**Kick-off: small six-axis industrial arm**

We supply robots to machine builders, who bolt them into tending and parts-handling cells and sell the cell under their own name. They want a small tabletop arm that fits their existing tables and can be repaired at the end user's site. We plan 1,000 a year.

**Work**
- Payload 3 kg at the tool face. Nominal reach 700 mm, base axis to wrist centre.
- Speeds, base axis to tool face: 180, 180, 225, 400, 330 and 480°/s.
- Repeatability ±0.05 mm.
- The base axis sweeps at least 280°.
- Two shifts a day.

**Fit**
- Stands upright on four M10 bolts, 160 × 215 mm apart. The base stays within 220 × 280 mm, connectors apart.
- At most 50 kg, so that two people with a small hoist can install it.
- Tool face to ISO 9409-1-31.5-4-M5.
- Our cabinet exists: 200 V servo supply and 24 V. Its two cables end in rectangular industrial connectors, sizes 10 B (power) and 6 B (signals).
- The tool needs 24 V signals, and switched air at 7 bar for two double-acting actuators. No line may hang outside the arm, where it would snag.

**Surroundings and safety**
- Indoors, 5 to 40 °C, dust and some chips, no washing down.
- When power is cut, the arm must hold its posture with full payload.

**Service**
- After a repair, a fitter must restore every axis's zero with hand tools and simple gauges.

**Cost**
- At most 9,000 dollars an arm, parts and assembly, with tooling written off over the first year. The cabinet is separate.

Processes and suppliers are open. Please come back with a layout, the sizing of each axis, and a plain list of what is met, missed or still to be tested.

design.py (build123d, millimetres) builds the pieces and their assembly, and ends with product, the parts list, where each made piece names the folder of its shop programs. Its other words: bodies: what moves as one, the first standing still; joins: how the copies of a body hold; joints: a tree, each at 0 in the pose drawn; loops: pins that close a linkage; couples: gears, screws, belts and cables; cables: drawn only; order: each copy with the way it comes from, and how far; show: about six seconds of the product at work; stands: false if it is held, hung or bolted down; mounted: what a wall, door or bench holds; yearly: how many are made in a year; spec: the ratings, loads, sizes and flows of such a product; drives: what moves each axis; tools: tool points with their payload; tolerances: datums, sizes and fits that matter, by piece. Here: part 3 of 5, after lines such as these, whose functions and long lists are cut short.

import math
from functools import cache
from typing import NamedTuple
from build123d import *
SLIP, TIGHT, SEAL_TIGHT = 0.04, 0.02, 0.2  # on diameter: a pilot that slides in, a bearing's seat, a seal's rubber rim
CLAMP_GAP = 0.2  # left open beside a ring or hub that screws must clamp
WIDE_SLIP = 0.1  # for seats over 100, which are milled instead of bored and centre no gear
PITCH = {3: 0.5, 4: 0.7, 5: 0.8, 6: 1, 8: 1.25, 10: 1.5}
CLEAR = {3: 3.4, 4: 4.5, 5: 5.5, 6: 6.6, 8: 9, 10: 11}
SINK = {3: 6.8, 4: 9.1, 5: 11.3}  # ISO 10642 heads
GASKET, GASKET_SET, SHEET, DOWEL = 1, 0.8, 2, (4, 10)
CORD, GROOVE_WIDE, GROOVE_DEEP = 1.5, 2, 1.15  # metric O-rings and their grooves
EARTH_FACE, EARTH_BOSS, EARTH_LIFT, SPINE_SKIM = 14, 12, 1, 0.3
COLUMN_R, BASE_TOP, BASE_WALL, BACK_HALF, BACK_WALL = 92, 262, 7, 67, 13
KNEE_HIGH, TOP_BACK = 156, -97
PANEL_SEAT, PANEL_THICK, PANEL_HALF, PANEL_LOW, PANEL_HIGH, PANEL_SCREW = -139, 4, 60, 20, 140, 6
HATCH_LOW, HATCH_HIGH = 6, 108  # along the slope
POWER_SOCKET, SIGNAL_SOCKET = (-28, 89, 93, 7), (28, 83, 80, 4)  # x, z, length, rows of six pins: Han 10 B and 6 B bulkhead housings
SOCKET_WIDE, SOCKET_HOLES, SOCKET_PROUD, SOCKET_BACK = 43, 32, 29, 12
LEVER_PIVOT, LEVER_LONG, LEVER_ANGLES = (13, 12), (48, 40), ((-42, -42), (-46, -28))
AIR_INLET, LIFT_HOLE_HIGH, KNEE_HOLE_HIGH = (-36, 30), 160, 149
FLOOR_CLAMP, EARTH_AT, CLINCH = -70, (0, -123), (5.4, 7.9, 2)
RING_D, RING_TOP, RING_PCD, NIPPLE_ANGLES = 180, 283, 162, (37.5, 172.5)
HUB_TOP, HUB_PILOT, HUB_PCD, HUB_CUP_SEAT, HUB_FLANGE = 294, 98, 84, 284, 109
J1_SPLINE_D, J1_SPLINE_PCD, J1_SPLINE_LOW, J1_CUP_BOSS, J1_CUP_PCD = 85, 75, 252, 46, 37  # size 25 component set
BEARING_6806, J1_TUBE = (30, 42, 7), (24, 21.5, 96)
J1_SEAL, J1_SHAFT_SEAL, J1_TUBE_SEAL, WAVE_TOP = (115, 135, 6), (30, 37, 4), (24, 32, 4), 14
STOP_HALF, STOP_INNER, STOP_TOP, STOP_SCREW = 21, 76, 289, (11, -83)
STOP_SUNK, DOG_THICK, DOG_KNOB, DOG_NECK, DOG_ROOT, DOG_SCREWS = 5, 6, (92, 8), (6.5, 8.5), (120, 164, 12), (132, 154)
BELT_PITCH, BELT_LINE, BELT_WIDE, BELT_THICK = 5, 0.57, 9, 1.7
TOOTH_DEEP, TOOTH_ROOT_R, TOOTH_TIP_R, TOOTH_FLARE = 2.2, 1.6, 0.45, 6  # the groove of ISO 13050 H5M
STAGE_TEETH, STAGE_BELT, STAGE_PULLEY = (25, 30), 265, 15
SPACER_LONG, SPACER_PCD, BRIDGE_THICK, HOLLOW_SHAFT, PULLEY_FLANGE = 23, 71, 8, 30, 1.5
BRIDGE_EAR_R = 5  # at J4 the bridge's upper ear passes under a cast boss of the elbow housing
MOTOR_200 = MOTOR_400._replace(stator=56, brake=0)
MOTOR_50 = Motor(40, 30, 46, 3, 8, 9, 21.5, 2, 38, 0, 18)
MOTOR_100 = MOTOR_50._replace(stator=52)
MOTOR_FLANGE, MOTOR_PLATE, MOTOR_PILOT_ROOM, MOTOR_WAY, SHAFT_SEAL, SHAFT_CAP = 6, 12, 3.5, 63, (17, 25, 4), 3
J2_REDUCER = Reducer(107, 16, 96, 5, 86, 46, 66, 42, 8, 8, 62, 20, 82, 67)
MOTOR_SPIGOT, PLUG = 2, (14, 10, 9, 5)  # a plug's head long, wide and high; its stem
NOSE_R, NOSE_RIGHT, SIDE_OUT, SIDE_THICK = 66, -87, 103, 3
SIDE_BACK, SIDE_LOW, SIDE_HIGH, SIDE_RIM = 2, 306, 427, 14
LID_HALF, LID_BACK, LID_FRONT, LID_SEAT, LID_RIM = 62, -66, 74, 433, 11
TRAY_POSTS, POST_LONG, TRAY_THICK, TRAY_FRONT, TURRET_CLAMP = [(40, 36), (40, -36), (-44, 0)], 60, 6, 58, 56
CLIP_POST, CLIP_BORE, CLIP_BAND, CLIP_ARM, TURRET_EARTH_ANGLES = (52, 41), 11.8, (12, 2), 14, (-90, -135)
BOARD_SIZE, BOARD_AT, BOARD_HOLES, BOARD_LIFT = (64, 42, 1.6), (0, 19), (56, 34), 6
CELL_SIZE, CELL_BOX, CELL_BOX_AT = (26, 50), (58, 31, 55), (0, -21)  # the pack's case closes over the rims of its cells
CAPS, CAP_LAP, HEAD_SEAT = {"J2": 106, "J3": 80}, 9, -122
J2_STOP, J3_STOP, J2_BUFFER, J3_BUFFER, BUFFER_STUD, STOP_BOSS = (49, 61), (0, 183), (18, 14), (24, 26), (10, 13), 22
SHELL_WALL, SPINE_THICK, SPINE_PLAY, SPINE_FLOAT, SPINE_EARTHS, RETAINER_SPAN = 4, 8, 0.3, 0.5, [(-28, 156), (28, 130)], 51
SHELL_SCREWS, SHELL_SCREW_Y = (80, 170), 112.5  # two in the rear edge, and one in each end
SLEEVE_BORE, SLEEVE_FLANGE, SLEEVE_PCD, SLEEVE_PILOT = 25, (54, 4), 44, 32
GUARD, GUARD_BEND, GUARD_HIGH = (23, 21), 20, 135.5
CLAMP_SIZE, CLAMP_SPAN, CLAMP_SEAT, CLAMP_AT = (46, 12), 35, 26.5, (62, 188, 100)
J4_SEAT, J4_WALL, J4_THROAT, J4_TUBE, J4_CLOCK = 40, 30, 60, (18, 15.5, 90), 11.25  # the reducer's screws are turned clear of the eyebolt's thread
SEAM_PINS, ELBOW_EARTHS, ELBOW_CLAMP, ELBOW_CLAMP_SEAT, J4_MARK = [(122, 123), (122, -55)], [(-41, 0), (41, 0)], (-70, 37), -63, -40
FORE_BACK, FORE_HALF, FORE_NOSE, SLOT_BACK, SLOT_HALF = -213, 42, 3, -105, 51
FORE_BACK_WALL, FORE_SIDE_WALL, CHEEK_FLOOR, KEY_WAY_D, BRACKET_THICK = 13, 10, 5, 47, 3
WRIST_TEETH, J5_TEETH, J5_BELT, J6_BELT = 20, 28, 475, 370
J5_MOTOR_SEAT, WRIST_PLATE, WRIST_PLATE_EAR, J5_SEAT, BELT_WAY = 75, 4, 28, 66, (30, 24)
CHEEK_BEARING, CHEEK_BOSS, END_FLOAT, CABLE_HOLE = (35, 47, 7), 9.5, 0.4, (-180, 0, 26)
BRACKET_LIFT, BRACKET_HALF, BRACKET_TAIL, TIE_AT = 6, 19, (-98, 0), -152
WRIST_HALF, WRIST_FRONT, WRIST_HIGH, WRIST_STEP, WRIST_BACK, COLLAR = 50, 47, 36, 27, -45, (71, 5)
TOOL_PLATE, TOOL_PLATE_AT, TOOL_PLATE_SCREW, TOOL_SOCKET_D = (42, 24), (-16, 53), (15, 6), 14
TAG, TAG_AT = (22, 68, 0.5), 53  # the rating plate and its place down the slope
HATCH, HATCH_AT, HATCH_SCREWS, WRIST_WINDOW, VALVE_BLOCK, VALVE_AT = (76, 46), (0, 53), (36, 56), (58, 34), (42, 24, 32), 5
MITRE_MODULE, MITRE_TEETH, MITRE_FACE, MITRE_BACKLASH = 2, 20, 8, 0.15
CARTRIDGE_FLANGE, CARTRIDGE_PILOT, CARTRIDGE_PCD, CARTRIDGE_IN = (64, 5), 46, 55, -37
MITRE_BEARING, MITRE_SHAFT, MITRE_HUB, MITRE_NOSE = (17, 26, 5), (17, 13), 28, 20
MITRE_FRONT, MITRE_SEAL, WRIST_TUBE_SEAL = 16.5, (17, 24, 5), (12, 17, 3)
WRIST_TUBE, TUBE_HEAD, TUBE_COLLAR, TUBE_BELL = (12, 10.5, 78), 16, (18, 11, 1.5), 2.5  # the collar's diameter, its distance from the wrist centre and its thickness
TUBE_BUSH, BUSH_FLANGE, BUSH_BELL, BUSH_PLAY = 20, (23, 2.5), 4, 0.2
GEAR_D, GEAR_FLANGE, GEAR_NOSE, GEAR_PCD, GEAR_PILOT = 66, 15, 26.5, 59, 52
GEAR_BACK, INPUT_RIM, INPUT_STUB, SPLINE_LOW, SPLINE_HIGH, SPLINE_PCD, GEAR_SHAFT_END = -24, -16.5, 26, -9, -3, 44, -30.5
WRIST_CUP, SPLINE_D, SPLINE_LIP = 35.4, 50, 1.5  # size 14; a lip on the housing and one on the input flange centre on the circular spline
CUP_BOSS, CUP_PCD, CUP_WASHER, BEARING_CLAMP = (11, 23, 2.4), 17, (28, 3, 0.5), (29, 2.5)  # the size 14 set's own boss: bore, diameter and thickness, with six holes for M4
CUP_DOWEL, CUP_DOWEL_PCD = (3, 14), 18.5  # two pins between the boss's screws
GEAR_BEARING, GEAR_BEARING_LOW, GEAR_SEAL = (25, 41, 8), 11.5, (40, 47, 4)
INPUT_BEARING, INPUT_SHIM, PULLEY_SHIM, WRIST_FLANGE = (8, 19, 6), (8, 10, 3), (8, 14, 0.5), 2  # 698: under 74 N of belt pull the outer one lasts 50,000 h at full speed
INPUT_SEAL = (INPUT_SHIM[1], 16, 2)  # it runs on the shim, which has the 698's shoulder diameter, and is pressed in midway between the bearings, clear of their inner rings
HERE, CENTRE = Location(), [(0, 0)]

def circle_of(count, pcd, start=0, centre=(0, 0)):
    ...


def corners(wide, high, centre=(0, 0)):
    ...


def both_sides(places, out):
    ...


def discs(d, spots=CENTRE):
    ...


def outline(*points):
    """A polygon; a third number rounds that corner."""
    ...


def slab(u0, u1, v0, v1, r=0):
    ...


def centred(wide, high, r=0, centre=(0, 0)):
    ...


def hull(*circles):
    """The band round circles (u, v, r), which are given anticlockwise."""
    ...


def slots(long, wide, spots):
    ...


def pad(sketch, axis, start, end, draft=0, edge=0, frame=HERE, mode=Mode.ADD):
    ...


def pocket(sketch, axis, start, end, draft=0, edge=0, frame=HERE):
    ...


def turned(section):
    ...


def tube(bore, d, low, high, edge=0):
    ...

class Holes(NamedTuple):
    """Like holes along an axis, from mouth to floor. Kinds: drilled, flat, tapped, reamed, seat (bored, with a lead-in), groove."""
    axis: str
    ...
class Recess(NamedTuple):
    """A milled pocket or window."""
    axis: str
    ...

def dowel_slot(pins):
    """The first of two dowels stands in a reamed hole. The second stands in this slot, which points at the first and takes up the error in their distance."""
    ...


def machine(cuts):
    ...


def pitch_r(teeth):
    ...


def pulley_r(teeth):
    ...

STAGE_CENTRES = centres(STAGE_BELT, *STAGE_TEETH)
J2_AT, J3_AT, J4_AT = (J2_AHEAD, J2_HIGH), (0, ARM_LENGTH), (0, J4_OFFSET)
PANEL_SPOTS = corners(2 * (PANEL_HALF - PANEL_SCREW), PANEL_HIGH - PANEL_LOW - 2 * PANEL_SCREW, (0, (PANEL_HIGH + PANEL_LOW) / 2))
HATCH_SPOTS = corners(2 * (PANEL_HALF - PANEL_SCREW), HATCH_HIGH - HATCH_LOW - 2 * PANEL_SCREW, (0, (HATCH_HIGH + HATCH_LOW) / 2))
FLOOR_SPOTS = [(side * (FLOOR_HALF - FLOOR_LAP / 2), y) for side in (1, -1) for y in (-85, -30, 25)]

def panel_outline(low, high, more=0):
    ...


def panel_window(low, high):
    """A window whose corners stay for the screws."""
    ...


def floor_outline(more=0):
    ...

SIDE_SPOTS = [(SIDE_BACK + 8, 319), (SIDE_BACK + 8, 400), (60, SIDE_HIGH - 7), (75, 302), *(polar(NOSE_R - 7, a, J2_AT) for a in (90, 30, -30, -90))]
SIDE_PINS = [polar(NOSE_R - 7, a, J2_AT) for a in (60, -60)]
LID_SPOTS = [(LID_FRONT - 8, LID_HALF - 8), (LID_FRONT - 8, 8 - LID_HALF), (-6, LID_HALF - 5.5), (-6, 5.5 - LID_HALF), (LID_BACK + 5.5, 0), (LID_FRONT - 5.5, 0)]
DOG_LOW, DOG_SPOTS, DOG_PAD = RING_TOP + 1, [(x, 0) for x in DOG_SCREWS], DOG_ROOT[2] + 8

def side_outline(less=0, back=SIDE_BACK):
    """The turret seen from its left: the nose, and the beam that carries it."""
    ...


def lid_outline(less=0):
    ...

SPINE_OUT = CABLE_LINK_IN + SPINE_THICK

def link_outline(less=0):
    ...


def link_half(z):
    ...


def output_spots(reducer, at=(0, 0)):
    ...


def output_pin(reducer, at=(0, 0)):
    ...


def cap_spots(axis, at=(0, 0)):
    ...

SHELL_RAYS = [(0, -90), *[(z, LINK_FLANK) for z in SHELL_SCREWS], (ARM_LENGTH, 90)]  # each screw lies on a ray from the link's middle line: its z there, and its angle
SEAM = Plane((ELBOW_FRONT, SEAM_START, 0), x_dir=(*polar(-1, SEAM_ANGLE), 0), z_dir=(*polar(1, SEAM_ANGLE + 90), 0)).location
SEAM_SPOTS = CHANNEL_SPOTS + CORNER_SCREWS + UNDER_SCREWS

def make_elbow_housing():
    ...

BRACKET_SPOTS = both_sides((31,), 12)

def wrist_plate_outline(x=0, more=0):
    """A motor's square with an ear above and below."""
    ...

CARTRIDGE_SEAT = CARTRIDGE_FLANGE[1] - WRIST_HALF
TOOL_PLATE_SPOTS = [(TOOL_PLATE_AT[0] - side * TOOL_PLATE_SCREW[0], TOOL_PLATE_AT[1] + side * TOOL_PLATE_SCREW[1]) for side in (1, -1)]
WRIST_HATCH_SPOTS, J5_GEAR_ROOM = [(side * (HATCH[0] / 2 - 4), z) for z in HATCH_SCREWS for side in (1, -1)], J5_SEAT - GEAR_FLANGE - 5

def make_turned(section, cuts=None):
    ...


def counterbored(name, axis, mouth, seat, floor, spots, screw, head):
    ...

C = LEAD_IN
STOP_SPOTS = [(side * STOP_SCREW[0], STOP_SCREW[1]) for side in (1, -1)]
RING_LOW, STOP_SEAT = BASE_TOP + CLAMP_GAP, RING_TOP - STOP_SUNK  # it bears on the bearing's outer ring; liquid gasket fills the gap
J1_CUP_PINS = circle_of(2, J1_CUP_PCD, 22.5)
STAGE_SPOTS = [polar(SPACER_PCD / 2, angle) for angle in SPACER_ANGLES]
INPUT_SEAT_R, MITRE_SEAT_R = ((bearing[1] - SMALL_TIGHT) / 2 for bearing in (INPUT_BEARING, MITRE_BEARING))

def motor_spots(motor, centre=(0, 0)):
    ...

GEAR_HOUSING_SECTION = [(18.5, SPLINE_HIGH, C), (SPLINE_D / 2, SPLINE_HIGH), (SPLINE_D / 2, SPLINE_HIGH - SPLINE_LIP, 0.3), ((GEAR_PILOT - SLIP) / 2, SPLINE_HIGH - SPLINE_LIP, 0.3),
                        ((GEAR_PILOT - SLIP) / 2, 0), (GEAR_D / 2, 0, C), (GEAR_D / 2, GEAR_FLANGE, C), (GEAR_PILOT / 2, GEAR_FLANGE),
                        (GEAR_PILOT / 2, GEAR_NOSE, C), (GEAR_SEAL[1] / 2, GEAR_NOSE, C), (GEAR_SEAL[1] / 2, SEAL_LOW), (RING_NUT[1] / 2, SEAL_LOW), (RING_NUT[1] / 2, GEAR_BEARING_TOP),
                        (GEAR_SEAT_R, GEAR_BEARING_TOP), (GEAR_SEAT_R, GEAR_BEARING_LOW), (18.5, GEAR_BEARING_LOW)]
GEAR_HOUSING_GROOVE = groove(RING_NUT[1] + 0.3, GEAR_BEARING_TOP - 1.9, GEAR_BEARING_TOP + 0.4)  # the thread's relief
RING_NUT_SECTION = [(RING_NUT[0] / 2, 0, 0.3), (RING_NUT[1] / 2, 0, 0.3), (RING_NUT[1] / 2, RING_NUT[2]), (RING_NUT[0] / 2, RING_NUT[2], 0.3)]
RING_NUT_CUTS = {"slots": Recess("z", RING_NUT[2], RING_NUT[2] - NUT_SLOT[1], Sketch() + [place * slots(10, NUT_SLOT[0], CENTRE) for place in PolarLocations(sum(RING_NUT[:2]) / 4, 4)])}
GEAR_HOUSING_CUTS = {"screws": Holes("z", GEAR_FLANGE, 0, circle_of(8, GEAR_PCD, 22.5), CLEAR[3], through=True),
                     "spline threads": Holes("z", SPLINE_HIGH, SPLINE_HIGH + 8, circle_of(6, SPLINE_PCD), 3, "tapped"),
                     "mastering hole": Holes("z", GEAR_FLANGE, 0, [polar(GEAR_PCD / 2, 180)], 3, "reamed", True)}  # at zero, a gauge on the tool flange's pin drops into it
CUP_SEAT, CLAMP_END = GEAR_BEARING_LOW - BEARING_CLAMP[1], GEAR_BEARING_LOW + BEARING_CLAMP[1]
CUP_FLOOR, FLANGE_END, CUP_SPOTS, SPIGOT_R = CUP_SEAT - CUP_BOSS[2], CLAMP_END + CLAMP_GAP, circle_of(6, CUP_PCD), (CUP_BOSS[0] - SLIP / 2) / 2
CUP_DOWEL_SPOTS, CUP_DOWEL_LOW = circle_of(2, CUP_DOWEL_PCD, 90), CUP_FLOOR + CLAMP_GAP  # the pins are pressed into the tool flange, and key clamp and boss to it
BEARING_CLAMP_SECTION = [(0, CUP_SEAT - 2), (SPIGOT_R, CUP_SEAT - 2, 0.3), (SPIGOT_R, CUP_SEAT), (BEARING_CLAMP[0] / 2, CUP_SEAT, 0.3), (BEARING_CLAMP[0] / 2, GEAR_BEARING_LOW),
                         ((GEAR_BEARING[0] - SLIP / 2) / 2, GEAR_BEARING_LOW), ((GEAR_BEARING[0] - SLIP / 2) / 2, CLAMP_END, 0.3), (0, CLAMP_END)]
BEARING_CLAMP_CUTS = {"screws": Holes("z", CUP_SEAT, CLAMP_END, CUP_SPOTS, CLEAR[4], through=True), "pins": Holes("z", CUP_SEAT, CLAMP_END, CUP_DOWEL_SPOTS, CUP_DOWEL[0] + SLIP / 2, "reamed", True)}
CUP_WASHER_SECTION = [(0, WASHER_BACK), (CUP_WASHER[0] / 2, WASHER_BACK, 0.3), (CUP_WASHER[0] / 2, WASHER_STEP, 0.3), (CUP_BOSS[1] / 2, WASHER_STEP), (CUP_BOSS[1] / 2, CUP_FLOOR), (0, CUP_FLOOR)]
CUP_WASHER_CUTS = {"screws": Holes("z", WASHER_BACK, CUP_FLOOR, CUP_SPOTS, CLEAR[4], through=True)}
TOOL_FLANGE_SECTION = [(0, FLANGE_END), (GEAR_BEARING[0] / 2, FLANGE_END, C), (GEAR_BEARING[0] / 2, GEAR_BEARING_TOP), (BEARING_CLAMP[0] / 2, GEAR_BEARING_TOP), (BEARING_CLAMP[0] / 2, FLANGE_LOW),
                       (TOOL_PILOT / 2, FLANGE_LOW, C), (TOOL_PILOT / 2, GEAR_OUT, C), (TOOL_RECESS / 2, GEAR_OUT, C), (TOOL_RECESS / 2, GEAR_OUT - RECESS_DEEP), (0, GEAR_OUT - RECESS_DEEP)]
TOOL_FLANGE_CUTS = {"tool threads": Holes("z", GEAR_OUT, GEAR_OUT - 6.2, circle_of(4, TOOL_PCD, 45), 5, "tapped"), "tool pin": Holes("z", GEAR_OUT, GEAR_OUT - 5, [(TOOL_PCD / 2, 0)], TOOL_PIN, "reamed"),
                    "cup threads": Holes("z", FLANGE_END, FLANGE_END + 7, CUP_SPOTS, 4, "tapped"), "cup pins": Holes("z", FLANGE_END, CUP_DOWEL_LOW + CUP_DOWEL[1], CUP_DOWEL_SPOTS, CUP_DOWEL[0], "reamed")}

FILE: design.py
INPUT_FLANGE_R = (GEAR_PILOT - WIDE_SLIP) / 2  # clear of the casting's bore, in which only the housing pilots
INPUT_FLANGE_SECTION = [(INPUT_SEAT_R, GEAR_BACK, 0.3), (INPUT_STUB / 2, GEAR_BACK, C), (INPUT_STUB / 2, INPUT_RIM), (INPUT_FLANGE_R, INPUT_RIM, C),
                        (INPUT_FLANGE_R, SPLINE_LOW + SPLINE_LIP), (SPLINE_D / 2, SPLINE_LOW + SPLINE_LIP, 0.3), (SPLINE_D / 2, SPLINE_LOW),
                        (INPUT_SEAT_R, SPLINE_LOW, 0.3), (INPUT_SEAT_R, SPLINE_LOW - INPUT_BEARING[2]), (INPUT_SEAL[1] / 2, SPLINE_LOW - INPUT_BEARING[2]),
                        (INPUT_SEAL[1] / 2, GEAR_BACK + INPUT_BEARING[2]), (INPUT_SEAT_R, GEAR_BACK + INPUT_BEARING[2])]
INPUT_FLANGE_CUTS = counterbored("spline screw", "z", INPUT_RIM, INPUT_RIM + 3.5, SPLINE_LOW, circle_of(6, SPLINE_PCD), 3, 6)


def make_gear_housing():
    with BuildPart() as part:
        add(make_turned(GEAR_HOUSING_SECTION, GEAR_HOUSING_CUTS))
        add(turned(tube(GEAR_BEARING[1] - 1, *GEAR_HOUSING_GROOVE)), mode=Mode.SUBTRACT)
    return part.part


def make_ring_nut():
    return make_turned(RING_NUT_SECTION, RING_NUT_CUTS)


def make_tool_flange():
    return make_turned(TOOL_FLANGE_SECTION, TOOL_FLANGE_CUTS)


def make_bearing_clamp():
    return make_turned(BEARING_CLAMP_SECTION, BEARING_CLAMP_CUTS)


def make_cup_washer():
    return make_turned(CUP_WASHER_SECTION, CUP_WASHER_CUTS)


def make_input_flange():
    return make_turned(INPUT_FLANGE_SECTION, INPUT_FLANGE_CUTS)


# ---- The mitre gear's cartridge is also the wrist's left journal; z runs from the wrist centre to its left
JOURNAL_LOW, JOURNAL_END = SLOT_HALF + 1, SLOT_HALF + 1 + CHEEK_BEARING[2]
JOURNAL_R = (CHEEK_BEARING[0] - SLIP / 2) / 2  # it floats in its bearing, since the J5 gear locates the wrist
J6_PULLEY_END, MITRE_SEAL_SEAT, MITRE_SHAFT_END = SLOT_HALF + MOTOR_100.reach, MITRE_BEARING[2] + MITRE_SEAL[2] - CARTRIDGE_IN, MITRE_FRONT + WRIST_TUBE_SEAL[2]
CARTRIDGE_SECTION = [(MITRE_SEAT_R, -CARTRIDGE_IN, C), ((CARTRIDGE_PILOT - SLIP) / 2, -CARTRIDGE_IN, C), ((CARTRIDGE_PILOT - SLIP) / 2, -CARTRIDGE_SEAT), (CARTRIDGE_FLANGE[0] / 2, -CARTRIDGE_SEAT, C),
                     (CARTRIDGE_FLANGE[0] / 2, WRIST_HALF, C), (19.5, WRIST_HALF), (19.5, JOURNAL_LOW - END_FLOAT), (JOURNAL_R, JOURNAL_LOW - END_FLOAT), (JOURNAL_R, JOURNAL_END, C),
                     (MITRE_SEAT_R, JOURNAL_END, C), (MITRE_SEAT_R, JOURNAL_END - MITRE_BEARING[2]), (MITRE_SEAL[1] / 2 - 1, JOURNAL_END - MITRE_BEARING[2]), (MITRE_SEAL[1] / 2 - 1, MITRE_SEAL_SEAT),
                     (MITRE_SEAL[1] / 2, MITRE_SEAL_SEAT), (MITRE_SEAL[1] / 2, MITRE_BEARING[2] - CARTRIDGE_IN), (MITRE_SEAT_R, MITRE_BEARING[2] - CARTRIDGE_IN)]
CARTRIDGE_CUTS = {"screws": Holes("z", WRIST_HALF, -CARTRIDGE_SEAT, circle_of(4, CARTRIDGE_PCD, 45), CLEAR[3], through=True, sink=SINK[3])}
MITRE_SHAFT_D, MITRE_SHAFT_TIP = MITRE_SHAFT[0] - SLIP / 2, J6_PULLEY_END - 0.5  # hardened and ground, since a seal runs on it
MITRE_SHAFT_SECTION = tube(MITRE_SHAFT[1], MITRE_SHAFT_D, MITRE_SHAFT_END, MITRE_SHAFT_TIP, C)
MITRE_SET, J6_PULLEY_SET, SHAFT_FLAT = 30, J6_PULLEY_END - 5, 0.6
MITRE_SHAFT_CUTS = {"flats": Recess("x", MITRE_SHAFT[0] / 2, MITRE_SHAFT[0] / 2 - SHAFT_FLAT, centred(20, 6, 0, (0, MITRE_SET)) + centred(20, 6, 0, (0, J6_PULLEY_SET)))}


def make_mitre_cartridge():
    return make_turned(CARTRIDGE_SECTION, CARTRIDGE_CUTS)


def make_mitre_shaft():
    return make_turned(MITRE_SHAFT_SECTION, MITRE_SHAFT_CUTS)


# ---- Pulleys
class Pulley(NamedTuple):
    teeth: int
    bore: float
    wide: float  # the teeth run from z = 0 to here
    flange: float = 0
    nose: tuple = (0, 0)  # diameter and length; it bears on an inner ring
    key: float = 0
    set_screw: int = 0
    set_at: float = 0
    lip: float = 3  # how far the flange stands over the teeth
    dish: tuple = (0, 0)  # diameter and depth of a hollow in the flange's side
    cap_pcd: float = 0  # four screws hold its second flange

    @property
    def long(self):
        return self.wide + self.flange + self.nose[1]

    @property
    def section(self):
        r, back, floor = pulley_r(self.teeth), self.wide + self.flange, self.long - self.dish[1]
        nose = [(self.nose[0] / 2, back), (self.nose[0] / 2, self.long)] if self.nose[1] else []
        hub = [(self.dish[0] / 2, back, 0.3), (self.dish[0] / 2, floor), (self.bore / 2, floor)] if self.dish[1] else [*nose, (self.bore / 2, self.long, 0.3)]
        return [(self.bore / 2, 0, 0.3), (r, 0, 0.3), (r, self.wide), (r + self.lip, self.wide), (r + self.lip, back, 0.3), *hub]

    @property
    def cuts(self):
        root = pulley_r(self.teeth) - TOOTH_DEEP
        set_screw = {"set screw": Holes("x", root, self.bore / 2 - 1, [(0, self.set_at)], self.set_screw, "tapped", True, over=TOOTH_DEEP)} if self.set_screw else {}
        return set_screw | ({"cap threads": Holes("z", 0, 7, circle_of(4, self.cap_pcd, 45), 3, "tapped")} if self.cap_pcd else {})


MOTOR_PULLEY = Pulley(STAGE_TEETH[0], MOTOR_200.shaft, STAGE_PULLEY - PULLEY_FLANGE, PULLEY_FLANGE, key=MOTOR_200.key)
HOLLOW_PULLEY = Pulley(STAGE_TEETH[1], HOLLOW_SHAFT, STAGE_PULLEY - PULLEY_FLANGE, PULLEY_FLANGE, (34, 3), set_screw=4, set_at=7)
# Each pulley of the wrist has a flange on one side and a cap on the other, in line with those of its mate, so the belts touch nothing that stands still
WRIST_TRACK = MOTOR_50.reach - MOTOR_50.collar - WRIST_FLANGE
WRIST_PULLEY = Pulley(WRIST_TEETH, MOTOR_50.shaft, WRIST_TRACK, WRIST_FLANGE, key=MOTOR_50.key)
J5_HUB = GEAR_BACK - PULLEY_SHIM[2] - GEAR_SHAFT_END  # the J5 pulley reaches back over its outer bearing
J5_PULLEY = Pulley(J5_TEETH, INPUT_BEARING[0], WRIST_TRACK, WRIST_FLANGE, key=MOTOR_50.key, dish=(INPUT_STUB + 2, WRIST_TRACK + WRIST_FLANGE - J5_HUB))
J6_PULLEY = Pulley(WRIST_TEETH, MITRE_SHAFT[0], WRIST_TRACK, WRIST_FLANGE, (MITRE_NOSE, J6_PULLEY_END - JOURNAL_END - WRIST_TRACK - WRIST_FLANGE),
                   set_screw=3, set_at=5, lip=2, cap_pcd=22.5)  # its flange passes through the cheek's bearing


def key_top(bore, key):
    """DIN 6885: from the axis to the top of the hub's keyway."""
    return bore / 2 + {2: 1, 5: 2.3}[key]


def keyway(bore, key, more=0):
    return slab(0, key_top(bore, key) + more, -key / 2 - more / 2, key / 2 + more / 2)


def pulley_teeth(teeth):
    """Grooves with a round root and flared flanks, between rounded tips."""
    tip = pulley_r(teeth)
    root = tip - TOOTH_DEEP + TOOTH_ROOT_R
    one = hull((root, 0, TOOTH_ROOT_R), (root + 3, 0, TOOTH_ROOT_R + 3 * math.sin(math.radians(TOOTH_FLARE))))
    with BuildSketch() as sketch:
        Circle(tip)
        with PolarLocations(0, teeth):
            add(one, mode=Mode.SUBTRACT)
        fillet([v for v in sketch.vertices() if math.hypot(v.X, v.Y) > tip - 0.01], TOOTH_TIP_R)
    return sketch.sketch


def make_pulley(pulley):
    with BuildPart() as part:
        add(make_turned(pulley.section))
        pocket(discs(2 * pitch_r(pulley.teeth)) - pulley_teeth(pulley.teeth), "z", 0, pulley.wide)
        if pulley.key:
            pocket(keyway(pulley.bore, pulley.key), "z", 0, pulley.long)
        machine(pulley.cuts)
    return part.part


def make_motor_pulley():
    return make_pulley(MOTOR_PULLEY)


def make_hollow_pulley():
    return make_pulley(HOLLOW_PULLEY)


def make_wrist_pulley():
    return make_pulley(WRIST_PULLEY)


def make_j5_pulley():
    return make_pulley(J5_PULLEY)


def make_j6_pulley():
    return make_pulley(J6_PULLEY)


# ======== Milled pieces

STOP_OUTLINE = slab(-STOP_HALF, STOP_HALF, TOP_BACK - 1, -STOP_INNER, 1.5)
STOP_CUTS = {"ring step": Recess("z", BASE_TOP + 1, STOP_SEAT, discs(RING_D + 1) & slab(-40, 40, -100, -60)),
             "screws": Holes("z", STOP_TOP, STOP_SEAT, STOP_SPOTS, CLEAR[5], through=True, sink=SINK[5])}

# A clamp is split across its cable way; two screws draw the cap down on a rubber bush or a guard
CLAMP_HIGH, CLAMP_BORE = GUARD_HIGH - SPINE_OUT, GUARD[0] - 0.2
CLAMP_TOP, CLAMP_SPOTS = CLAMP_HIGH + GUARD[0] / 2 + 3, [(side * CLAMP_SPAN / 2, 0) for side in (1, -1)]
CLAMP_OUTLINE, CLAMP_CAP_OUTLINE = (slab(-CLAMP_SIZE[0] / 2, CLAMP_SIZE[0] / 2, low, high, 1.5) - discs(CLAMP_BORE, [(0, CLAMP_HIGH)]) for low, high in ((0, CLAMP_HIGH), (CLAMP_HIGH, CLAMP_TOP)))
CLAMP_CUTS = {"screws": Holes("z", CLAMP_HIGH, 0, CLAMP_SPOTS, CLEAR[4], through=True)}
CLAMP_CAP_CUTS = counterbored("screw", "z", CLAMP_TOP, CLAMP_SEAT, CLAMP_HIGH, CLAMP_SPOTS, 4, 8)


def make_stop_block():
    with BuildPart() as part:
        pad(STOP_OUTLINE, "z", BASE_TOP + 1, STOP_TOP)
        machine(STOP_CUTS)
    return part.part


def make_clamp_half(sketch, cuts):
    with BuildPart() as part:
        pad(sketch, "y", -CLAMP_SIZE[1] / 2, CLAMP_SIZE[1] / 2)
        machine(cuts)
    return part.part


def make_cable_clamp():
    return make_clamp_half(CLAMP_OUTLINE, CLAMP_CUTS)


def make_clamp_cap():
    return make_clamp_half(CLAMP_CAP_OUTLINE, CLAMP_CAP_CUTS)


# ======== Flat pieces: an outline with its windows, a thickness from z = 0, and what is drilled afterwards

class Flat(NamedTuple):
    sketch: Sketch
    thick: float
    cuts: dict = {}


def make_flat(flat):
    with BuildPart() as part:
        extrude(flat.sketch, flat.thick, dir=(0, 0, 1))
        machine(flat.cuts)
    return part.part


def tapped(thick, spots, screw):
    return Holes("z", thick, 0, spots, screw, "tapped", True)


def sunk(thick, spots, screw):
    return Holes("z", thick, 0, spots, CLEAR[screw], through=True, sink=SINK[screw])


def socket_spots(socket):
    return corners(SOCKET_HOLES, socket[2] - 10, socket[:2])


BOARD_SPOTS = corners(*BOARD_HOLES, BOARD_AT)
CELL_BOX_SPOTS = [(CELL_BOX_AT[0] + side * (CELL_BOX[0] / 2 + 4), CELL_BOX_AT[1]) for side in (1, -1)]
VALVE_SPOTS = [(VALVE_AT + side * 15, HATCH_AT[1]) for side in (1, -1)]
SOCKET_SPOTS = socket_spots(POWER_SOCKET) + socket_spots(SIGNAL_SOCKET)
CLAMP_THREADS = [(u, z) for z in CLAMP_AT for u, _ in CLAMP_SPOTS]
PIVOTS, FLOOR_NUTS = [(0, 0), J3_AT], [(u, FLOOR_CLAMP) for u, _ in CLAMP_SPOTS]

FLOOR_PLATE = Flat(floor_outline() - discs(CLEAR[4], FLOOR_SPOTS), SHEET, {"nut holes": Holes("z", SHEET, 0, FLOOR_NUTS, CLINCH[0], through=True)})
PANEL = Flat(panel_outline(PANEL_LOW, PANEL_HIGH) - discs(CLEAR[4], PANEL_SPOTS) - [centred(SOCKET_WIDE - 8, s[2] - 30, 2, s[:2]) for s in (POWER_SOCKET, SIGNAL_SOCKET)],
             PANEL_THICK, {"socket threads": tapped(PANEL_THICK, SOCKET_SPOTS, 4)})
BASE_HATCH = Flat(panel_outline(HATCH_LOW, HATCH_HIGH) - discs(CLEAR[4], HATCH_SPOTS) - discs(12.5, [AIR_INLET]), SHEET)
SIDE_PLATE = Flat(side_outline() - discs(CLEAR[4], SIDE_SPOTS) - discs(SLEEVE_PILOT - 1, [J2_AT]), SIDE_THICK,
                  {"sleeve pilot": Holes("z", 0, SIDE_THICK, [J2_AT], SLEEVE_PILOT, "seat", True), "sleeve threads": Holes("z", 0, SIDE_THICK, circle_of(4, SLEEVE_PCD, 45, J2_AT), 3, "tapped", True),
                   "pin": Holes("z", 0, SIDE_THICK, SIDE_PINS[:1], DOWEL[0], "reamed", True), "pin slot": Recess("z", 0, SIDE_THICK + 0.3, dowel_slot(SIDE_PINS), True)})
TURRET_LID = Flat(lid_outline() - discs(CLEAR[3], LID_SPOTS), SHEET)
TRAY = Flat(lid_outline(LID_RIM + 2) & slab(-60, TRAY_FRONT, -60, 60), TRAY_THICK,
            {"screws": Holes("z", TRAY_THICK, 0, TRAY_POSTS, CLEAR[4], through=True), "threads": tapped(TRAY_THICK, BOARD_SPOTS + CELL_BOX_SPOTS, 3),
             "clip thread": tapped(TRAY_THICK, [CLIP_POST], 4)})
J2_CAP, J3_CAP = (Flat(discs(d), SHEET, {"screws": sunk(SHEET, cap_spots(axis), 3)}) for axis, d in CAPS.items())
# The J2 bearing is pressed in and locates the cable link. The J3 bearing floats in a slot, under two washers, so that the link never strains against the drive link
SPINE_EDGE, RETAINER_SPOTS = SHELL_WALL - 0.5 + SPINE_PLAY, circle_of(2, RETAINER_SPAN, 0, J3_AT)

SPINE = Flat(link_outline(SPINE_EDGE) - discs(BEARING_6806[1] - 4, PIVOTS), SPINE_THICK,
             {"bearing seat": Holes("z", 0, BEARING_6806[2], PIVOTS[:1], BEARING_6806[1] - TIGHT, "seat"),
              "bearing slot": Recess("z", 0, BEARING_6806[2] + 0.05, Pos(*J3_AT) * Rot(0, 0, 90) * slots(BEARING_6806[1] + SLIP + 2 * SPINE_FLOAT, BEARING_6806[1] + SLIP, CENTRE)),
              "retainer threads": Holes("z", 0, SPINE_THICK, RETAINER_SPOTS, 3, "tapped", True), "clamp threads": Holes("z", 0, SPINE_THICK, CLAMP_THREADS, 4, "tapped", True),
              "earth faces": Holes("z", 0, SPINE_SKIM, SPINE_EARTHS, EARTH_FACE, "flat"), "earth threads": Holes("z", SPINE_SKIM, SPINE_THICK, SPINE_EARTHS, 4, "tapped", True),
              **{f"shell thread {k}": Holes("x", link_half(z) - SPINE_EDGE, link_half(z) - SPINE_EDGE - 8, [(0, SPINE_OUT - SHELL_SCREW_Y)], 3, "tapped", frame=Pos(0, z) * Rot(0, 0, angle))
                 for k, (z, angle) in enumerate(SHELL_RAYS, 1)}})
BRIDGE = Flat(hull((STAGE_CENTRES + 24, -24, 7), (STAGE_CENTRES + 24, 24, 7), (*STAGE_SPOTS[0], BRIDGE_EAR_R), (*STAGE_SPOTS[1], 8), (*STAGE_SPOTS[2], 8), (*STAGE_SPOTS[3], BRIDGE_EAR_R))
              - discs(MOTOR_200.pilot + 0.4, [(STAGE_CENTRES, 0)]) - discs(J1_TUBE[0] + 6),
              BRIDGE_THICK, {"motor threads": tapped(BRIDGE_THICK, motor_spots(MOTOR_200, (STAGE_CENTRES, 0)), MOTOR_200.screw),
                             "tensioning slots": Recess("z", BRIDGE_THICK, -0.3, slots(CLEAR[4] + 3, CLEAR[4], STAGE_SPOTS), True)})
WRIST_MOTOR_PLATE = Flat(wrist_plate_outline() - discs(MOTOR_50.pilot + 0.4) - slots(CLEAR[4] + 3, CLEAR[4], both_sides((0,), WRIST_PLATE_EAR)),
                         WRIST_PLATE, {"motor threads": tapped(WRIST_PLATE, motor_spots(MOTOR_50), MOTOR_50.screw)})
PULLEY_CAP, J5_PULLEY_CAP = (Flat(discs(2 * (pulley_r(pulley.teeth) + pulley.lip)) - discs(CLEAR[3]), 1.5) for pulley in (WRIST_PULLEY, J5_PULLEY))
J6_PULLEY_CAP = Flat(discs(2 * (pulley_r(WRIST_TEETH) + WRIST_PULLEY.lip)) - discs(WRIST_TUBE[0] + 1.5), SHEET, {"screws": sunk(SHEET, J6_PULLEY.cuts["cap threads"].spots, 3)})
DOG_SIDE = [(DOG_KNOB[0], DOG_NECK[0] - 0.5), (DOG_ROOT[0], DOG_NECK[1], 3), (DOG_ROOT[0] + 4, DOG_ROOT[2], 1), (DOG_ROOT[1], DOG_ROOT[2], 2)]  # the neck tapers, so that it yields along its length
J1_DOG = Flat(outline(*DOG_SIDE, *[(x, -y, *r) for x, y, *r in DOG_SIDE[::-1]]) + discs(2 * DOG_KNOB[1], [(DOG_KNOB[0], 0)]), DOG_THICK,
              {"screws": Holes("z", 0, DOG_THICK, DOG_SPOTS, CLEAR[5], through=True)})
END_WASHER = Flat(discs(12) - discs(CLEAR[3]), 1.5)
# The bracket stands on spacers over the J6 belt and keeps the lines off it; they are tied to its tail and lie slack from there on
TUBE_BRACKET = Flat(hull((0, 0, BRACKET_HALF), (TIE_AT + BRACKET_HALF / 2, 0, BRACKET_HALF)) + hull((0, 0, BRACKET_HALF - 2), (*BRACKET_SPOTS[1], 4.5), (*BRACKET_SPOTS[0], 4.5))
                    - discs(4, both_sides((TIE_AT,), 6.5)) - discs(CLEAR[3], BRACKET_SPOTS + [BRACKET_TAIL]) - discs(TUBE_BUSH - 2), BRACKET_THICK,
                    {"bush seat": Holes("z", 0, BRACKET_THICK + 0.3, CENTRE, TUBE_BUSH, "seat", True)})
WRIST_HATCH = Flat(centred(*HATCH, 5, HATCH_AT) - discs(CLEAR[3], WRIST_HATCH_SPOTS + VALVE_SPOTS) - discs(5, [(VALVE_AT, HATCH_AT[1])]), SHEET)  # the valves blow off through its middle hole
SOCKET_PLATE = Flat(centred(*TOOL_PLATE, 6, TOOL_PLATE_AT) - discs(CLEAR[3], TOOL_PLATE_SPOTS), SHEET, {"socket seat": Holes("z", SHEET, 0, [TOOL_PLATE_AT], TOOL_SOCKET_D, "reamed", True)})
RATING_PLATE = Flat(centred(*TAG[:2], 2), TAG[2])
PANEL_GASKET = Flat(panel_outline(PANEL_LOW, PANEL_HIGH, 0.5) - panel_window(PANEL_LOW, PANEL_HIGH) - discs(CLEAR[4], PANEL_SPOTS), GASKET)
HATCH_GASKET = Flat(panel_outline(HATCH_LOW, HATCH_HIGH, 0.5) - panel_window(HATCH_LOW, HATCH_HIGH - 16) - discs(CLEAR[4], HATCH_SPOTS), GASKET)
SIDE_GASKET = Flat(side_outline() - side_outline(SIDE_RIM) - discs(CLEAR[4], SIDE_SPOTS + SIDE_PINS), GASKET)
LID_GASKET = Flat(lid_outline() - lid_outline(LID_RIM) - discs(CLEAR[3], LID_SPOTS), GASKET)
BOARD = Flat(centred(*BOARD_SIZE[:2], 2) - discs(3.2, corners(*BOARD_HOLES)), BOARD_SIZE[2])


def seam_gasket():
    """It has the outline of the elbow housing's slanted face."""
    face = max((f for f in (SEAM.inverse() * make_elbow_housing()).faces().filter_by(Plane.XY) if abs(f.center().Z) < 0.001), key=lambda f: f.area)
    return Flat(Sketch([face]) - discs(CLEAR[4], SEAM_SPOTS + SEAM_PINS), GASKET)


def make_floor_plate():
    return make_flat(FLOOR_PLATE)


def make_panel():
    return make_flat(PANEL)


def make_base_hatch():
    return make_flat(BASE_HATCH)


def make_side_plate():
    return make_flat(SIDE_PLATE)


def make_turret_lid():
    return make_flat(TURRET_LID)


def make_tray():
    return make_flat(TRAY)


def make_j2_cap():
    return make_flat(J2_CAP)


def make_j3_cap():
    return make_flat(J3_CAP)


def make_spine():
    return make_flat(SPINE)


def make_bridge():
    return make_flat(BRIDGE)


def make_wrist_motor_plate():
    return make_flat(WRIST_MOTOR_PLATE)


def make_pulley_cap():
    return make_flat(PULLEY_CAP)


def make_j5_pulley_cap():
    return make_flat(J5_PULLEY_CAP)


def make_j6_pulley_cap():
    return make_flat(J6_PULLEY_CAP)


def make_j1_dog():
    return make_flat(J1_DOG)


def make_end_washer():
    return make_flat(END_WASHER)


def make_tube_bracket():
    return make_flat(TUBE_BRACKET)


def make_wrist_hatch():
    return make_flat(WRIST_HATCH)


def make_socket_plate():
    return make_flat(SOCKET_PLATE)


def make_rating_plate():
    return make_flat(RATING_PLATE)


def make_panel_gasket():
    return make_flat(PANEL_GASKET)


def make_hatch_gasket():
    return make_flat(HATCH_GASKET)


def make_side_gasket():
    return make_flat(SIDE_GASKET)


def make_lid_gasket():
    return make_flat(LID_GASKET)


def make_board():
    return make_flat(BOARD)


def make_seam_gasket():
    return make_flat(seam_gasket())


# ======== Bought parts. Screws, pins, keys, bearings, belts and seals have catalogue sizes; the J1 and wrist seals are made to order.
# Motors and reducers have their frame sizes, with shafts, bores and output flanges made to order

HEADS = {"ISO4762": {3: (5.5, 3), 4: (7, 4), 5: (8.5, 5), 6: (10, 6), 8: (13, 8)}, "ISO7380": {3: (5.7, 1.65), 4: (7.6, 2.2), 8: (14, 4.4)}, "ISO10642": {3: (6.72, 1.86), 4: (8.96, 2.48), 5: (11.2, 3.1)}}
KEYS = {3: 2, 4: 2.5, 5: 3, 6: 4, 8: 5}


@cache
def make_screw(standard, d, long):
    r, (head, high) = d / 2, HEADS.get(standard, {}).get(d, (d, 0))
    top = {"ISO4762": [(r, 0), (head / 2, 0), (head / 2, high, d / 10), (0, high)], "ISO7380": [(r, 0), (head / 2, 0), (head / 2, 0.15 * high), (0.41 * head, 0.6 * high), (0.24 * head, high), (0, high)],
           "ISO10642": [(r, -high), (head / 2, 0), (0, 0)], "ISO4026": [(r, 0), (0, 0)]}[standard]
    with BuildSketch() as socket:
        RegularPolygon(KEYS[d] / 2 * {"ISO4762": 1.25, "ISO4026": 0.75}.get(standard, 1), 6, major_radius=False)
    with BuildPart() as part:
        add(turned([(0, -long), (r, -long, 0.12 * d), *top]))
        pocket(socket.sketch, "z", top[-1][1], top[-1][1] - 0.4 * d)
    return part.part


@cache
def make_ring(bore, d, wide, edge=0):
    return make_turned(tube(bore, d, 0, wide, edge))


def make_pin(d, long):
    return make_ring(0, d, long, d / 10)


def race_r(bearing):
    return bearing[0] / 2 + 0.16 * (bearing[1] - bearing[0])


def make_inner_ring(bearing):
    return make_ring(bearing[0], 2 * race_r(bearing), bearing[2])


@cache
def make_outer_ring(bearing):
    """With the rollers or balls and their seals, which stand back from both faces."""
    r, lip, wide = race_r(bearing) + 0.04, bearing[1] / 2 - 0.16 * (bearing[1] - bearing[0]), bearing[2]
    return make_turned([(lip, 0), (bearing[1] / 2, 0), (bearing[1] / 2, wide), (lip, wide), (lip, wide - 0.3), (r, wide - 0.3), (r, 0.3), (lip, 0.3)])


@cache
def make_lip_seal(bore, d, wide):
    return make_turned([(bore / 2 + 0.8, 0), ((d + SEAL_TIGHT) / 2, 0, 0.3), ((d + SEAL_TIGHT) / 2, wide), (d / 2 - 1, wide), (d / 2 - 1, 1.2), (bore / 2 + 1.6, 1.2), (bore / 2 + 1.2, wide - 0.5), (bore / 2 - 0.15, wide - 1.2)])


def make_sealing_cap():
    """A steel cup under a skin of rubber, drawn as one."""
    r = (KEY_WAY_D + SEAL_TIGHT) / 2
    return make_turned([(0, 0), (r, 0, C), (r, 7, C), (r - 2, 7), (r - 2, 1.5), (0, 1.5)])


@cache
def make_o_ring(bore):
    with BuildPart() as part:
        Torus((bore + CORD) / 2, CORD / 2)
    return part.part


@cache
def make_circlip(bore, d, thick, gap=3):
    with BuildPart() as part:
        pad(discs(d) - discs(bore) - slab(0, d, -gap / 2, gap / 2), "z", 0, thick)
    return part.part


def threads(*holes):
    """The tapped holes of a bought part, as the shop lists them."""
    return [{"male": False, "d": h.d, "pitch": PITCH[h.d], "from": tuple(p.position), "to": tuple(p.position - h.way * h.depth)} for h in holes for p in h.places()]


def stud(d, start, end, pitch=0):
    return [{"male": True, "d": d, "pitch": pitch or PITCH[d], "from": (0, 0, start), "to": (0, 0, end)}]


# ---- Servo motors: the flange lies on z = 0, the shaft points up
def octagon(flats):
    with BuildSketch() as sketch:
        RegularPolygon(flats / 2, 8, major_radius=False, rotation=22.5)
    return sketch.sketch


def motor_end(motor):
    return -motor.stator - motor.brake - motor.encoder


def motor_holes(motor):
    return Holes("z", -MOTOR_FLANGE, 0, motor_spots(motor), CLEAR[motor.screw], through=True)


def shaft_thread(end, screw, into):
    return Holes("z", end, end + into * (2.5 * screw + 1), CENTRE, screw, "tapped")


def plug_spots(motor):
    return both_sides((0,), motor.frame / 2 - 11)


@cache
def make_stator(motor):
    with BuildPart() as part:
        pad(centred(motor.frame, motor.frame, motor.frame / 12), "z", -MOTOR_FLANGE, 0)
        pad(discs(motor.pilot), "z", 0, 3)
        pad(octagon(motor.frame), "z", -motor.stator, -MOTOR_FLANGE)
        pocket(discs(motor.shaft + 3.08), "z", -motor.stator, 3)
        pocket(discs(motor.frame / 2 + 1), "z", 7 - motor.stator, -8)
        machine({"screws": motor_holes(motor)})
    return part.part


@cache
def make_rotor(motor):
    r, drum, tail = motor.shaft / 2, motor.frame / 4, -motor.stator - motor.brake - 6
    disc = [(r + 1.5, -motor.stator - 6), (22, -motor.stator - 6), (22, -motor.stator - 3), (r + 1.5, -motor.stator - 3)] if motor.brake else []
    with BuildPart() as part:
        add(turned([(0, tail), (r + 1.5, tail), *disc, (r + 1.5, 7.2 - motor.stator), (drum, 7.2 - motor.stator), (drum, -8.2), (r + 1.5, -8.2), (r + 1.5, motor.collar), (r, motor.collar), (r, motor.tip, 0.3), (0, motor.tip)]))
        pad(slab(0, key_top(motor.shaft, motor.key) - 0.3, -motor.key / 2, motor.key / 2), "z", motor.collar, motor.reach - 1)
        machine({"end thread": shaft_thread(motor.tip, motor.screw, -1)})
    return part.part


@cache
def make_brake(motor):
    r, top = motor.shaft / 2 + 2, -motor.stator
    return make_turned([(r, top - motor.brake), (29, top - motor.brake, 1), (29, top), (23, top), (23, top - 6.2), (r, top - 6.2)])


def power_stem(grip=0):
    """One corner is cut off: it goes in one way only."""
    return outline((-4, -3 - grip), (4, -3 - grip), (4, 1.5), (2.5, 3 + grip), (-4, 3 + grip))


def encoder_stem(grip=0):
    """Round, with a flat: too thick for the power socket, whose plug is too wide for this one."""
    return discs(7.5 + 2 * grip) & slab(-5, 3.2, -5, 5)


@cache
def make_encoder(motor):
    end = motor_end(motor)
    with BuildPart() as part:
        pad(discs(motor.frame - 4), "z", end + motor.encoder, end, edge=2)
        pocket(discs(motor.shaft + 5), "z", end + motor.encoder, end + motor.encoder - 7)
        for spot, stem in zip(plug_spots(motor), (power_stem(), encoder_stem())):
            pocket(Pos(*spot) * stem, "z", end, end + PLUG[3])
    return part.part


def make_plug(stem):
    """Angled; the cable leaves toward +x."""
    with BuildPart() as part:
        pad(stem(0.02), "z", 0, PLUG[3])
        pad(centred(*PLUG[:2], 1.5), "z", 0, -PLUG[2], edge=1)
    return part.part


# ---- Housed reducers: z = 0 is the back of the circular spline, the output points up
def reducer_holes(reducer):
    return Holes("z", reducer.flange, -0.5, circle_of(8, reducer.pcd, 22.5 if reducer.o_ring else J4_CLOCK), CLEAR[reducer.screw], through=True)


def output_holes(reducer):
    return Holes("z", reducer.length, reducer.length - 14, output_spots(reducer), reducer.output_screw, "tapped", True)


def race(reducer, r):
    low = reducer.length - 12
    return [(r, low), (r + 3, low + 3), (r, low + 6)]


def make_circular_spline(reducer):
    r, inner, back = reducer.d / 2, reducer.cup / 2 + 0.3, J4_WALL - J4_SEAT + 0.1
    recess = [(inner, MOTOR_SPIGOT + 0.2), (reducer.pilot / 2, MOTOR_SPIGOT + 0.2), (reducer.pilot / 2, 0)]
    cover = [(inner, -1), (HOLLOW_SHAFT / 2 + 0.04, -1), (HOLLOW_SHAFT / 2 + 0.04, back), (J4_THROAT / 2 - 1, back, C), (J4_THROAT / 2 - 1, 0)]
    return make_turned([*(recess if reducer.pilot else cover), (r, 0, C), (r, 8), (inner, 8)], {"screws": reducer_holes(reducer)})


def make_reducer_case(reducer):
    r, top = reducer.output / 2 + 0.04, reducer.length - 3
    return make_turned([(r, 8), (reducer.d / 2, 8), (reducer.d / 2, reducer.flange, C), (reducer.bearing / 2, reducer.flange), (reducer.bearing / 2, top, C), (r, top), *race(reducer, r)[::-1]], {"screws": reducer_holes(reducer)})


def make_reducer_output(reducer):
    r, low = reducer.output / 2, reducer.length - 14
    return make_turned([(reducer.bore / 2, low), (r, low), *race(reducer, r), (r, reducer.length, C), (reducer.bore / 2, reducer.length)],
                       {"threads": output_holes(reducer), "pin": Holes("z", reducer.length, reducer.length - 6, output_pin(reducer), 4, "flat")})


def cup(d, low, top, boss, bore, boss_low, boss_top):
    """A flexspline: a thin cup with its boss."""
    return [(d / 2 - 0.5, low), (d / 2, low), (d / 2, top), (boss / 2, top), (boss / 2, boss_top), (bore / 2, boss_top), (bore / 2, boss_low), (boss / 2, boss_low), (boss / 2, top - 0.6), (d / 2 - 0.5, top - 0.6)]


def make_flexspline(reducer):
    top = reducer.length - 14
    return make_turned(cup(reducer.cup, 0.5, top - 2, reducer.bore + 9, reducer.bore + 1, top - 4, top))


def cam(d, low, high, hub):
    return [(hub / 2, low), (d / 2 - 0.55, low), (d / 2 - 0.55, high), (hub / 2, high)]


def make_wave_generator(reducer):
    """Its Oldham coupling, between hub and cam, is left undrawn."""
    low, high = MOTOR_200.collar - MOTOR_PLATE, MOTOR_200.reach - MOTOR_PLATE
    with BuildPart() as part:
        add(turned([(MOTOR_200.shaft / 2, low, 0.3), (12, low), *cam(reducer.cup, 1, 8, 24), (12, high), (MOTOR_200.shaft / 2, high)]))
        pocket(keyway(MOTOR_200.shaft, MOTOR_200.key), "z", low, high)
    return part.part


def make_hollow_wave_generator(cup_d, bore, wall, seal):
    """On a hollow shaft that reaches down through the pulley, with a flat for its set screw; wall is the z of the belt stage. Its inner end has a seat for the cable tube's seal."""
    r, end = HOLLOW_SHAFT / 2, wall - HOLLOW_PULLEY.long
    top = [(19, 8), (19, WAVE_TOP), (seal[1] / 2, WAVE_TOP, 0.3), (seal[1] / 2, WAVE_TOP - seal[2]), (bore / 2, WAVE_TOP - seal[2])]
    with BuildPart() as part:
        add(turned([(bore / 2, end), (r, end, C), (r, -1), (17, -1), *cam(cup_d, 1.2, 8, 34)[:-1], *top]))
        pocket(centred(20, 6, 0, (0, end + HOLLOW_PULLEY.set_at)), "x", r, r - SHAFT_FLAT)
    return part.part


# ---- Component sets for J1 and the wrist
J1_SPLINE_HOLES = Holes("z", 10, 0, circle_of(12, J1_SPLINE_PCD), CLEAR[4], through=True)
J1_CUP_TOP = HUB_CUP_SEAT - J1_SPLINE_LOW
J1_CUP_THREADS = Holes("z", J1_CUP_TOP, J1_CUP_TOP - 10, circle_of(8, J1_CUP_PCD), 5, "tapped", True)
WRIST_SHAFT_THREAD = shaft_thread(GEAR_SHAFT_END + CLAMP_GAP, 3, 1)


def make_j1_spline():
    return make_turned(tube(J2_REDUCER.cup + 0.6, J1_SPLINE_D, 0, 10, 0.3), {"screws": J1_SPLINE_HOLES})


def make_j1_flexspline():
    return make_turned(cup(J2_REDUCER.cup, 0.5, J1_CUP_TOP - 4, J1_CUP_BOSS, J1_TUBE[0] + 1, J1_CUP_TOP - 10, J1_CUP_TOP),
                       {"threads": J1_CUP_THREADS, "pins": Holes("z", J1_CUP_TOP, J1_CUP_TOP - DOWEL[1] / 2, J1_CUP_PINS, DOWEL[0], "flat")})


def make_wrist_spline():
    return make_turned(tube(WRIST_CUP + 0.6, SPLINE_D - SLIP / 4, SPLINE_LOW, SPLINE_HIGH, 0.3), {"screws": Holes("z", SPLINE_HIGH, SPLINE_LOW, circle_of(6, SPLINE_PCD), CLEAR[3], through=True)})


def make_wrist_flexspline():
    section = cup(WRIST_CUP, SPLINE_LOW + 0.5, CUP_FLOOR + 1.1, CUP_BOSS[1], CUP_BOSS[0], CUP_FLOOR, CUP_SEAT)
    return make_turned(section, {"screws": Holes("z", CUP_FLOOR, CUP_SEAT, CUP_SPOTS, CLEAR[4], through=True), "pins": Holes("z", CUP_FLOOR, CUP_SEAT, CUP_DOWEL_SPOTS, CUP_DOWEL[0], "reamed", True)})


def make_wrist_wave_generator():
    r, tip = INPUT_BEARING[0] / 2, WRIST_SHAFT_THREAD.mouth
    with BuildPart() as part:
        add(turned([(0, tip), (r, tip, 0.3), (r, SPLINE_LOW), (5.2, SPLINE_LOW), *cam(WRIST_CUP, SPLINE_LOW + 1, SPLINE_HIGH, 10.4)[:-1], (0, SPLINE_HIGH)]))
        pocket(centred(MOTOR_50.key, MOTOR_50.key, 0, (r - 0.2, 0)), "z", GEAR_SHAFT_END, GEAR_SHAFT_END + J5_HUB)
        machine({"end thread": WRIST_SHAFT_THREAD})
    return part.part


def make_key():
    with BuildPart() as part:
        pad(centred(MOTOR_50.key, MOTOR_50.key, 0, (INPUT_BEARING[0] / 2 - 0.2, 0)), "z", GEAR_SHAFT_END, GEAR_SHAFT_END + J5_HUB)
    return part.part


# ---- Stock spiral mitre gears, since the shop cuts no bevel teeth; their maker turns hub and bore to size. The apex is the origin; the teeth are drawn straight
def make_mitre_gear(bore, hub, back, front, nose):
    pitch, half = MITRE_MODULE * MITRE_TEETH / 2, math.sqrt(0.5)
    cone = pitch / half
    base, involute = cone * math.cos(math.radians(20)), lambda a: math.tan(a) - a
    on_cone = lambda high, share=1: (share * (pitch + high * half), share * (pitch - high * half))
    flank = []
    for high in (-1.25 * MITRE_MODULE, -0.8 * MITRE_MODULE, -0.4 * MITRE_MODULE, 0, 0.5 * MITRE_MODULE, 1.2 * MITRE_MODULE):
        angle = (math.pi * MITRE_MODULE / 2 + MITRE_BACKLASH) / 2 / cone + involute(math.acos(min(base / (cone + high), 1))) - involute(math.radians(20))
        flank.append(((cone + high) * math.cos(angle) - cone, (cone + high) * math.sin(angle)))
    gap = [(on_cone(h)[0], t, on_cone(h)[1]) for h, t in flank + [(h, -t) for h, t in flank[::-1]]]
    inner = 1 - MITRE_FACE / cone
    tool = Solid.make_loft([Wire.make_polygon([Vector(p) * share for p in gap]) for share in (inner - 0.15, 1.05)], ruled=True)
    root, small = on_cone(-1.25 * MITRE_MODULE - 1), on_cone(-1.25 * MITRE_MODULE - 1, inner)
    boss = [(hub / 2, root[1]), (hub / 2, back - 0.5), (nose / 2, back - 0.5)] if hub else [(nose / 2, root[1])]
    with BuildPart() as part:
        add(turned([(bore / 2, front), (small[0] - 1, front), on_cone(-1.25 * MITRE_MODULE, inner), on_cone(MITRE_MODULE, inner), on_cone(MITRE_MODULE), root, *boss, (nose / 2, back), (bore / 2, back)]))
        add([Rot(0, 0, 360 * k / MITRE_TEETH) * tool for k in range(MITRE_TEETH)], mode=Mode.SUBTRACT)
    return part.part


MITRE_SET_HOLE = Holes("x", MITRE_HUB / 2, MITRE_SHAFT[0] / 2 - 1, [(0, MITRE_SET)], 4, "tapped", True)


def make_driving_mitre():
    with BuildPart() as part:
        add(make_mitre_gear(MITRE_SHAFT[0], MITRE_HUB, -CARTRIDGE_IN, MITRE_FRONT, MITRE_NOSE))
        machine({"set screw": MITRE_SET_HOLE})
    return part.part


def make_driven_mitre():
    with BuildPart() as part:
        add(make_mitre_gear(INPUT_BEARING[0], 0, WRIST_FRONT + GEAR_BACK, WRIST_FRONT + GEAR_SHAFT_END, 10.5))
        pocket(keyway(INPUT_BEARING[0], MOTOR_50.key), "z", 0, WRIST_FRONT)
    return part.part


def make_belt(apart, teeth_here, teeth_there):
    """It lies on the pulleys' tips; its teeth are left undrawn."""
    band = lambda more: hull((0, 0, pulley_r(teeth_here) + more), (apart, 0, pulley_r(teeth_there) + more))
    with BuildPart() as part:
        pad(band(BELT_THICK) - band(0.01), "z", 0, BELT_WIDE)
    return part.part

# ---- Sockets and fittings
def make_socket_housing(long):
    with BuildPart() as part:
        pad(centred(SOCKET_WIDE, long, 3), "z", 0, 4)
        pad(centred(SOCKET_WIDE, long - 20, 5), "z", 4, SOCKET_PROUD - 4)
        pad(discs(5, [(side * LEVER_PIVOT[0], LEVER_PIVOT[1]) for side in (1, -1)]), "x", -SOCKET_WIDE / 2 - 3, SOCKET_WIDE / 2 + 3)
        pocket(centred(SOCKET_WIDE - 9, long - 31, 2), "z", 0, SOCKET_PROUD)
        pocket(discs(CLEAR[4], socket_spots((0, 0, long))), "z", 0, 4)
    return part.part


def make_socket_insert(long, rows):
    """The contact carrier with its pins and four screws, and the black seal on the housing's rim."""
    with BuildPart() as part:
        pad(centred(SOCKET_WIDE - 9, long - 31, 2), "z", -SOCKET_BACK, SOCKET_PROUD - 4)
        pad(centred(SOCKET_WIDE + 1, long - 19, 5.5), "z", SOCKET_PROUD - 4, SOCKET_PROUD, edge=1)
        pocket(centred(SOCKET_WIDE - 8, long - 29, 3), "z", SOCKET_PROUD, SOCKET_PROUD - 2)
        pocket(centred(SOCKET_WIDE - 16, long - 40, 3), "z", SOCKET_PROUD, SOCKET_PROUD - 12)
        pad(discs(1.6, [(4.2 * (i - 2.5), (long - 48) * (j / (rows - 1) - 0.5)) for i in range(6) for j in range(rows)]), "z", SOCKET_PROUD - 12, SOCKET_PROUD - 4)
        screws = corners(SOCKET_WIDE - 16, long - 36)
        pad(discs(5, screws), "z", SOCKET_PROUD - 12, SOCKET_PROUD - 0.5, edge=0.8)
        pocket(slots(3.6, 0.8, screws), "z", SOCKET_PROUD, SOCKET_PROUD - 1.5)
    return part.part


def make_socket_lever(long):
    """It turns about x; its grip lies toward -y."""
    half = SOCKET_WIDE / 2 + 1
    with BuildPart() as part:
        for side in (1, -1):
            pad(hull((0, 0, 6), (-long, 0, 3)) - discs(5), "x", side * half, side * (half + 1.5))
        pad(discs(6, [(-long, 0)]), "x", -half, half)
        pad(slab(-14, 14, -long - 15, -long, 2), "z", -1.5, 1.5)
    return part.part


def hexagon(flats):
    with BuildSketch() as sketch:
        RegularPolygon(flats / 2, 6, major_radius=False)
    return sketch.sketch


def make_air_inlet():
    with BuildPart() as part:
        pad(hexagon(19), "z", 0, 7)
        add(turned([(2, -12), (6, -12, C), (6, 0), (7, 0), (7, 12, 1), (4.5, 12), (4.5, 22, 1), (2, 22)]))
        pocket(discs(4), "z", -12, 22)
    return part.part


def make_clinch_nut():
    shank, d, high = CLINCH
    return make_turned([(2, -0.9), (shank / 2, -0.9), (shank / 2, 0), (d / 2, 0), (d / 2, high), (2, high)])


def make_inlet_nut():
    with BuildPart() as part:
        pad(hexagon(18) - discs(12), "z", 0, 6)
    return part.part


def make_nipple():
    with BuildPart() as part:
        pad(hexagon(7), "z", 0, 3)
        add(turned([(0, -6), (2.5, -6, C), (2.5, 3), (2, 3), (2, 4.5), (3, 5.5), (3, 7), (1.5, 8.5), (0, 8.5)]))
    return part.part


def make_buffer(d, high):
    r, long = BUFFER_STUD[0] / 2, BUFFER_STUD[1]
    return make_turned([(0, -long), (r, -long, 1), (r, 0), (d / 2, 0), (d / 2, high, 1), (0, high)])
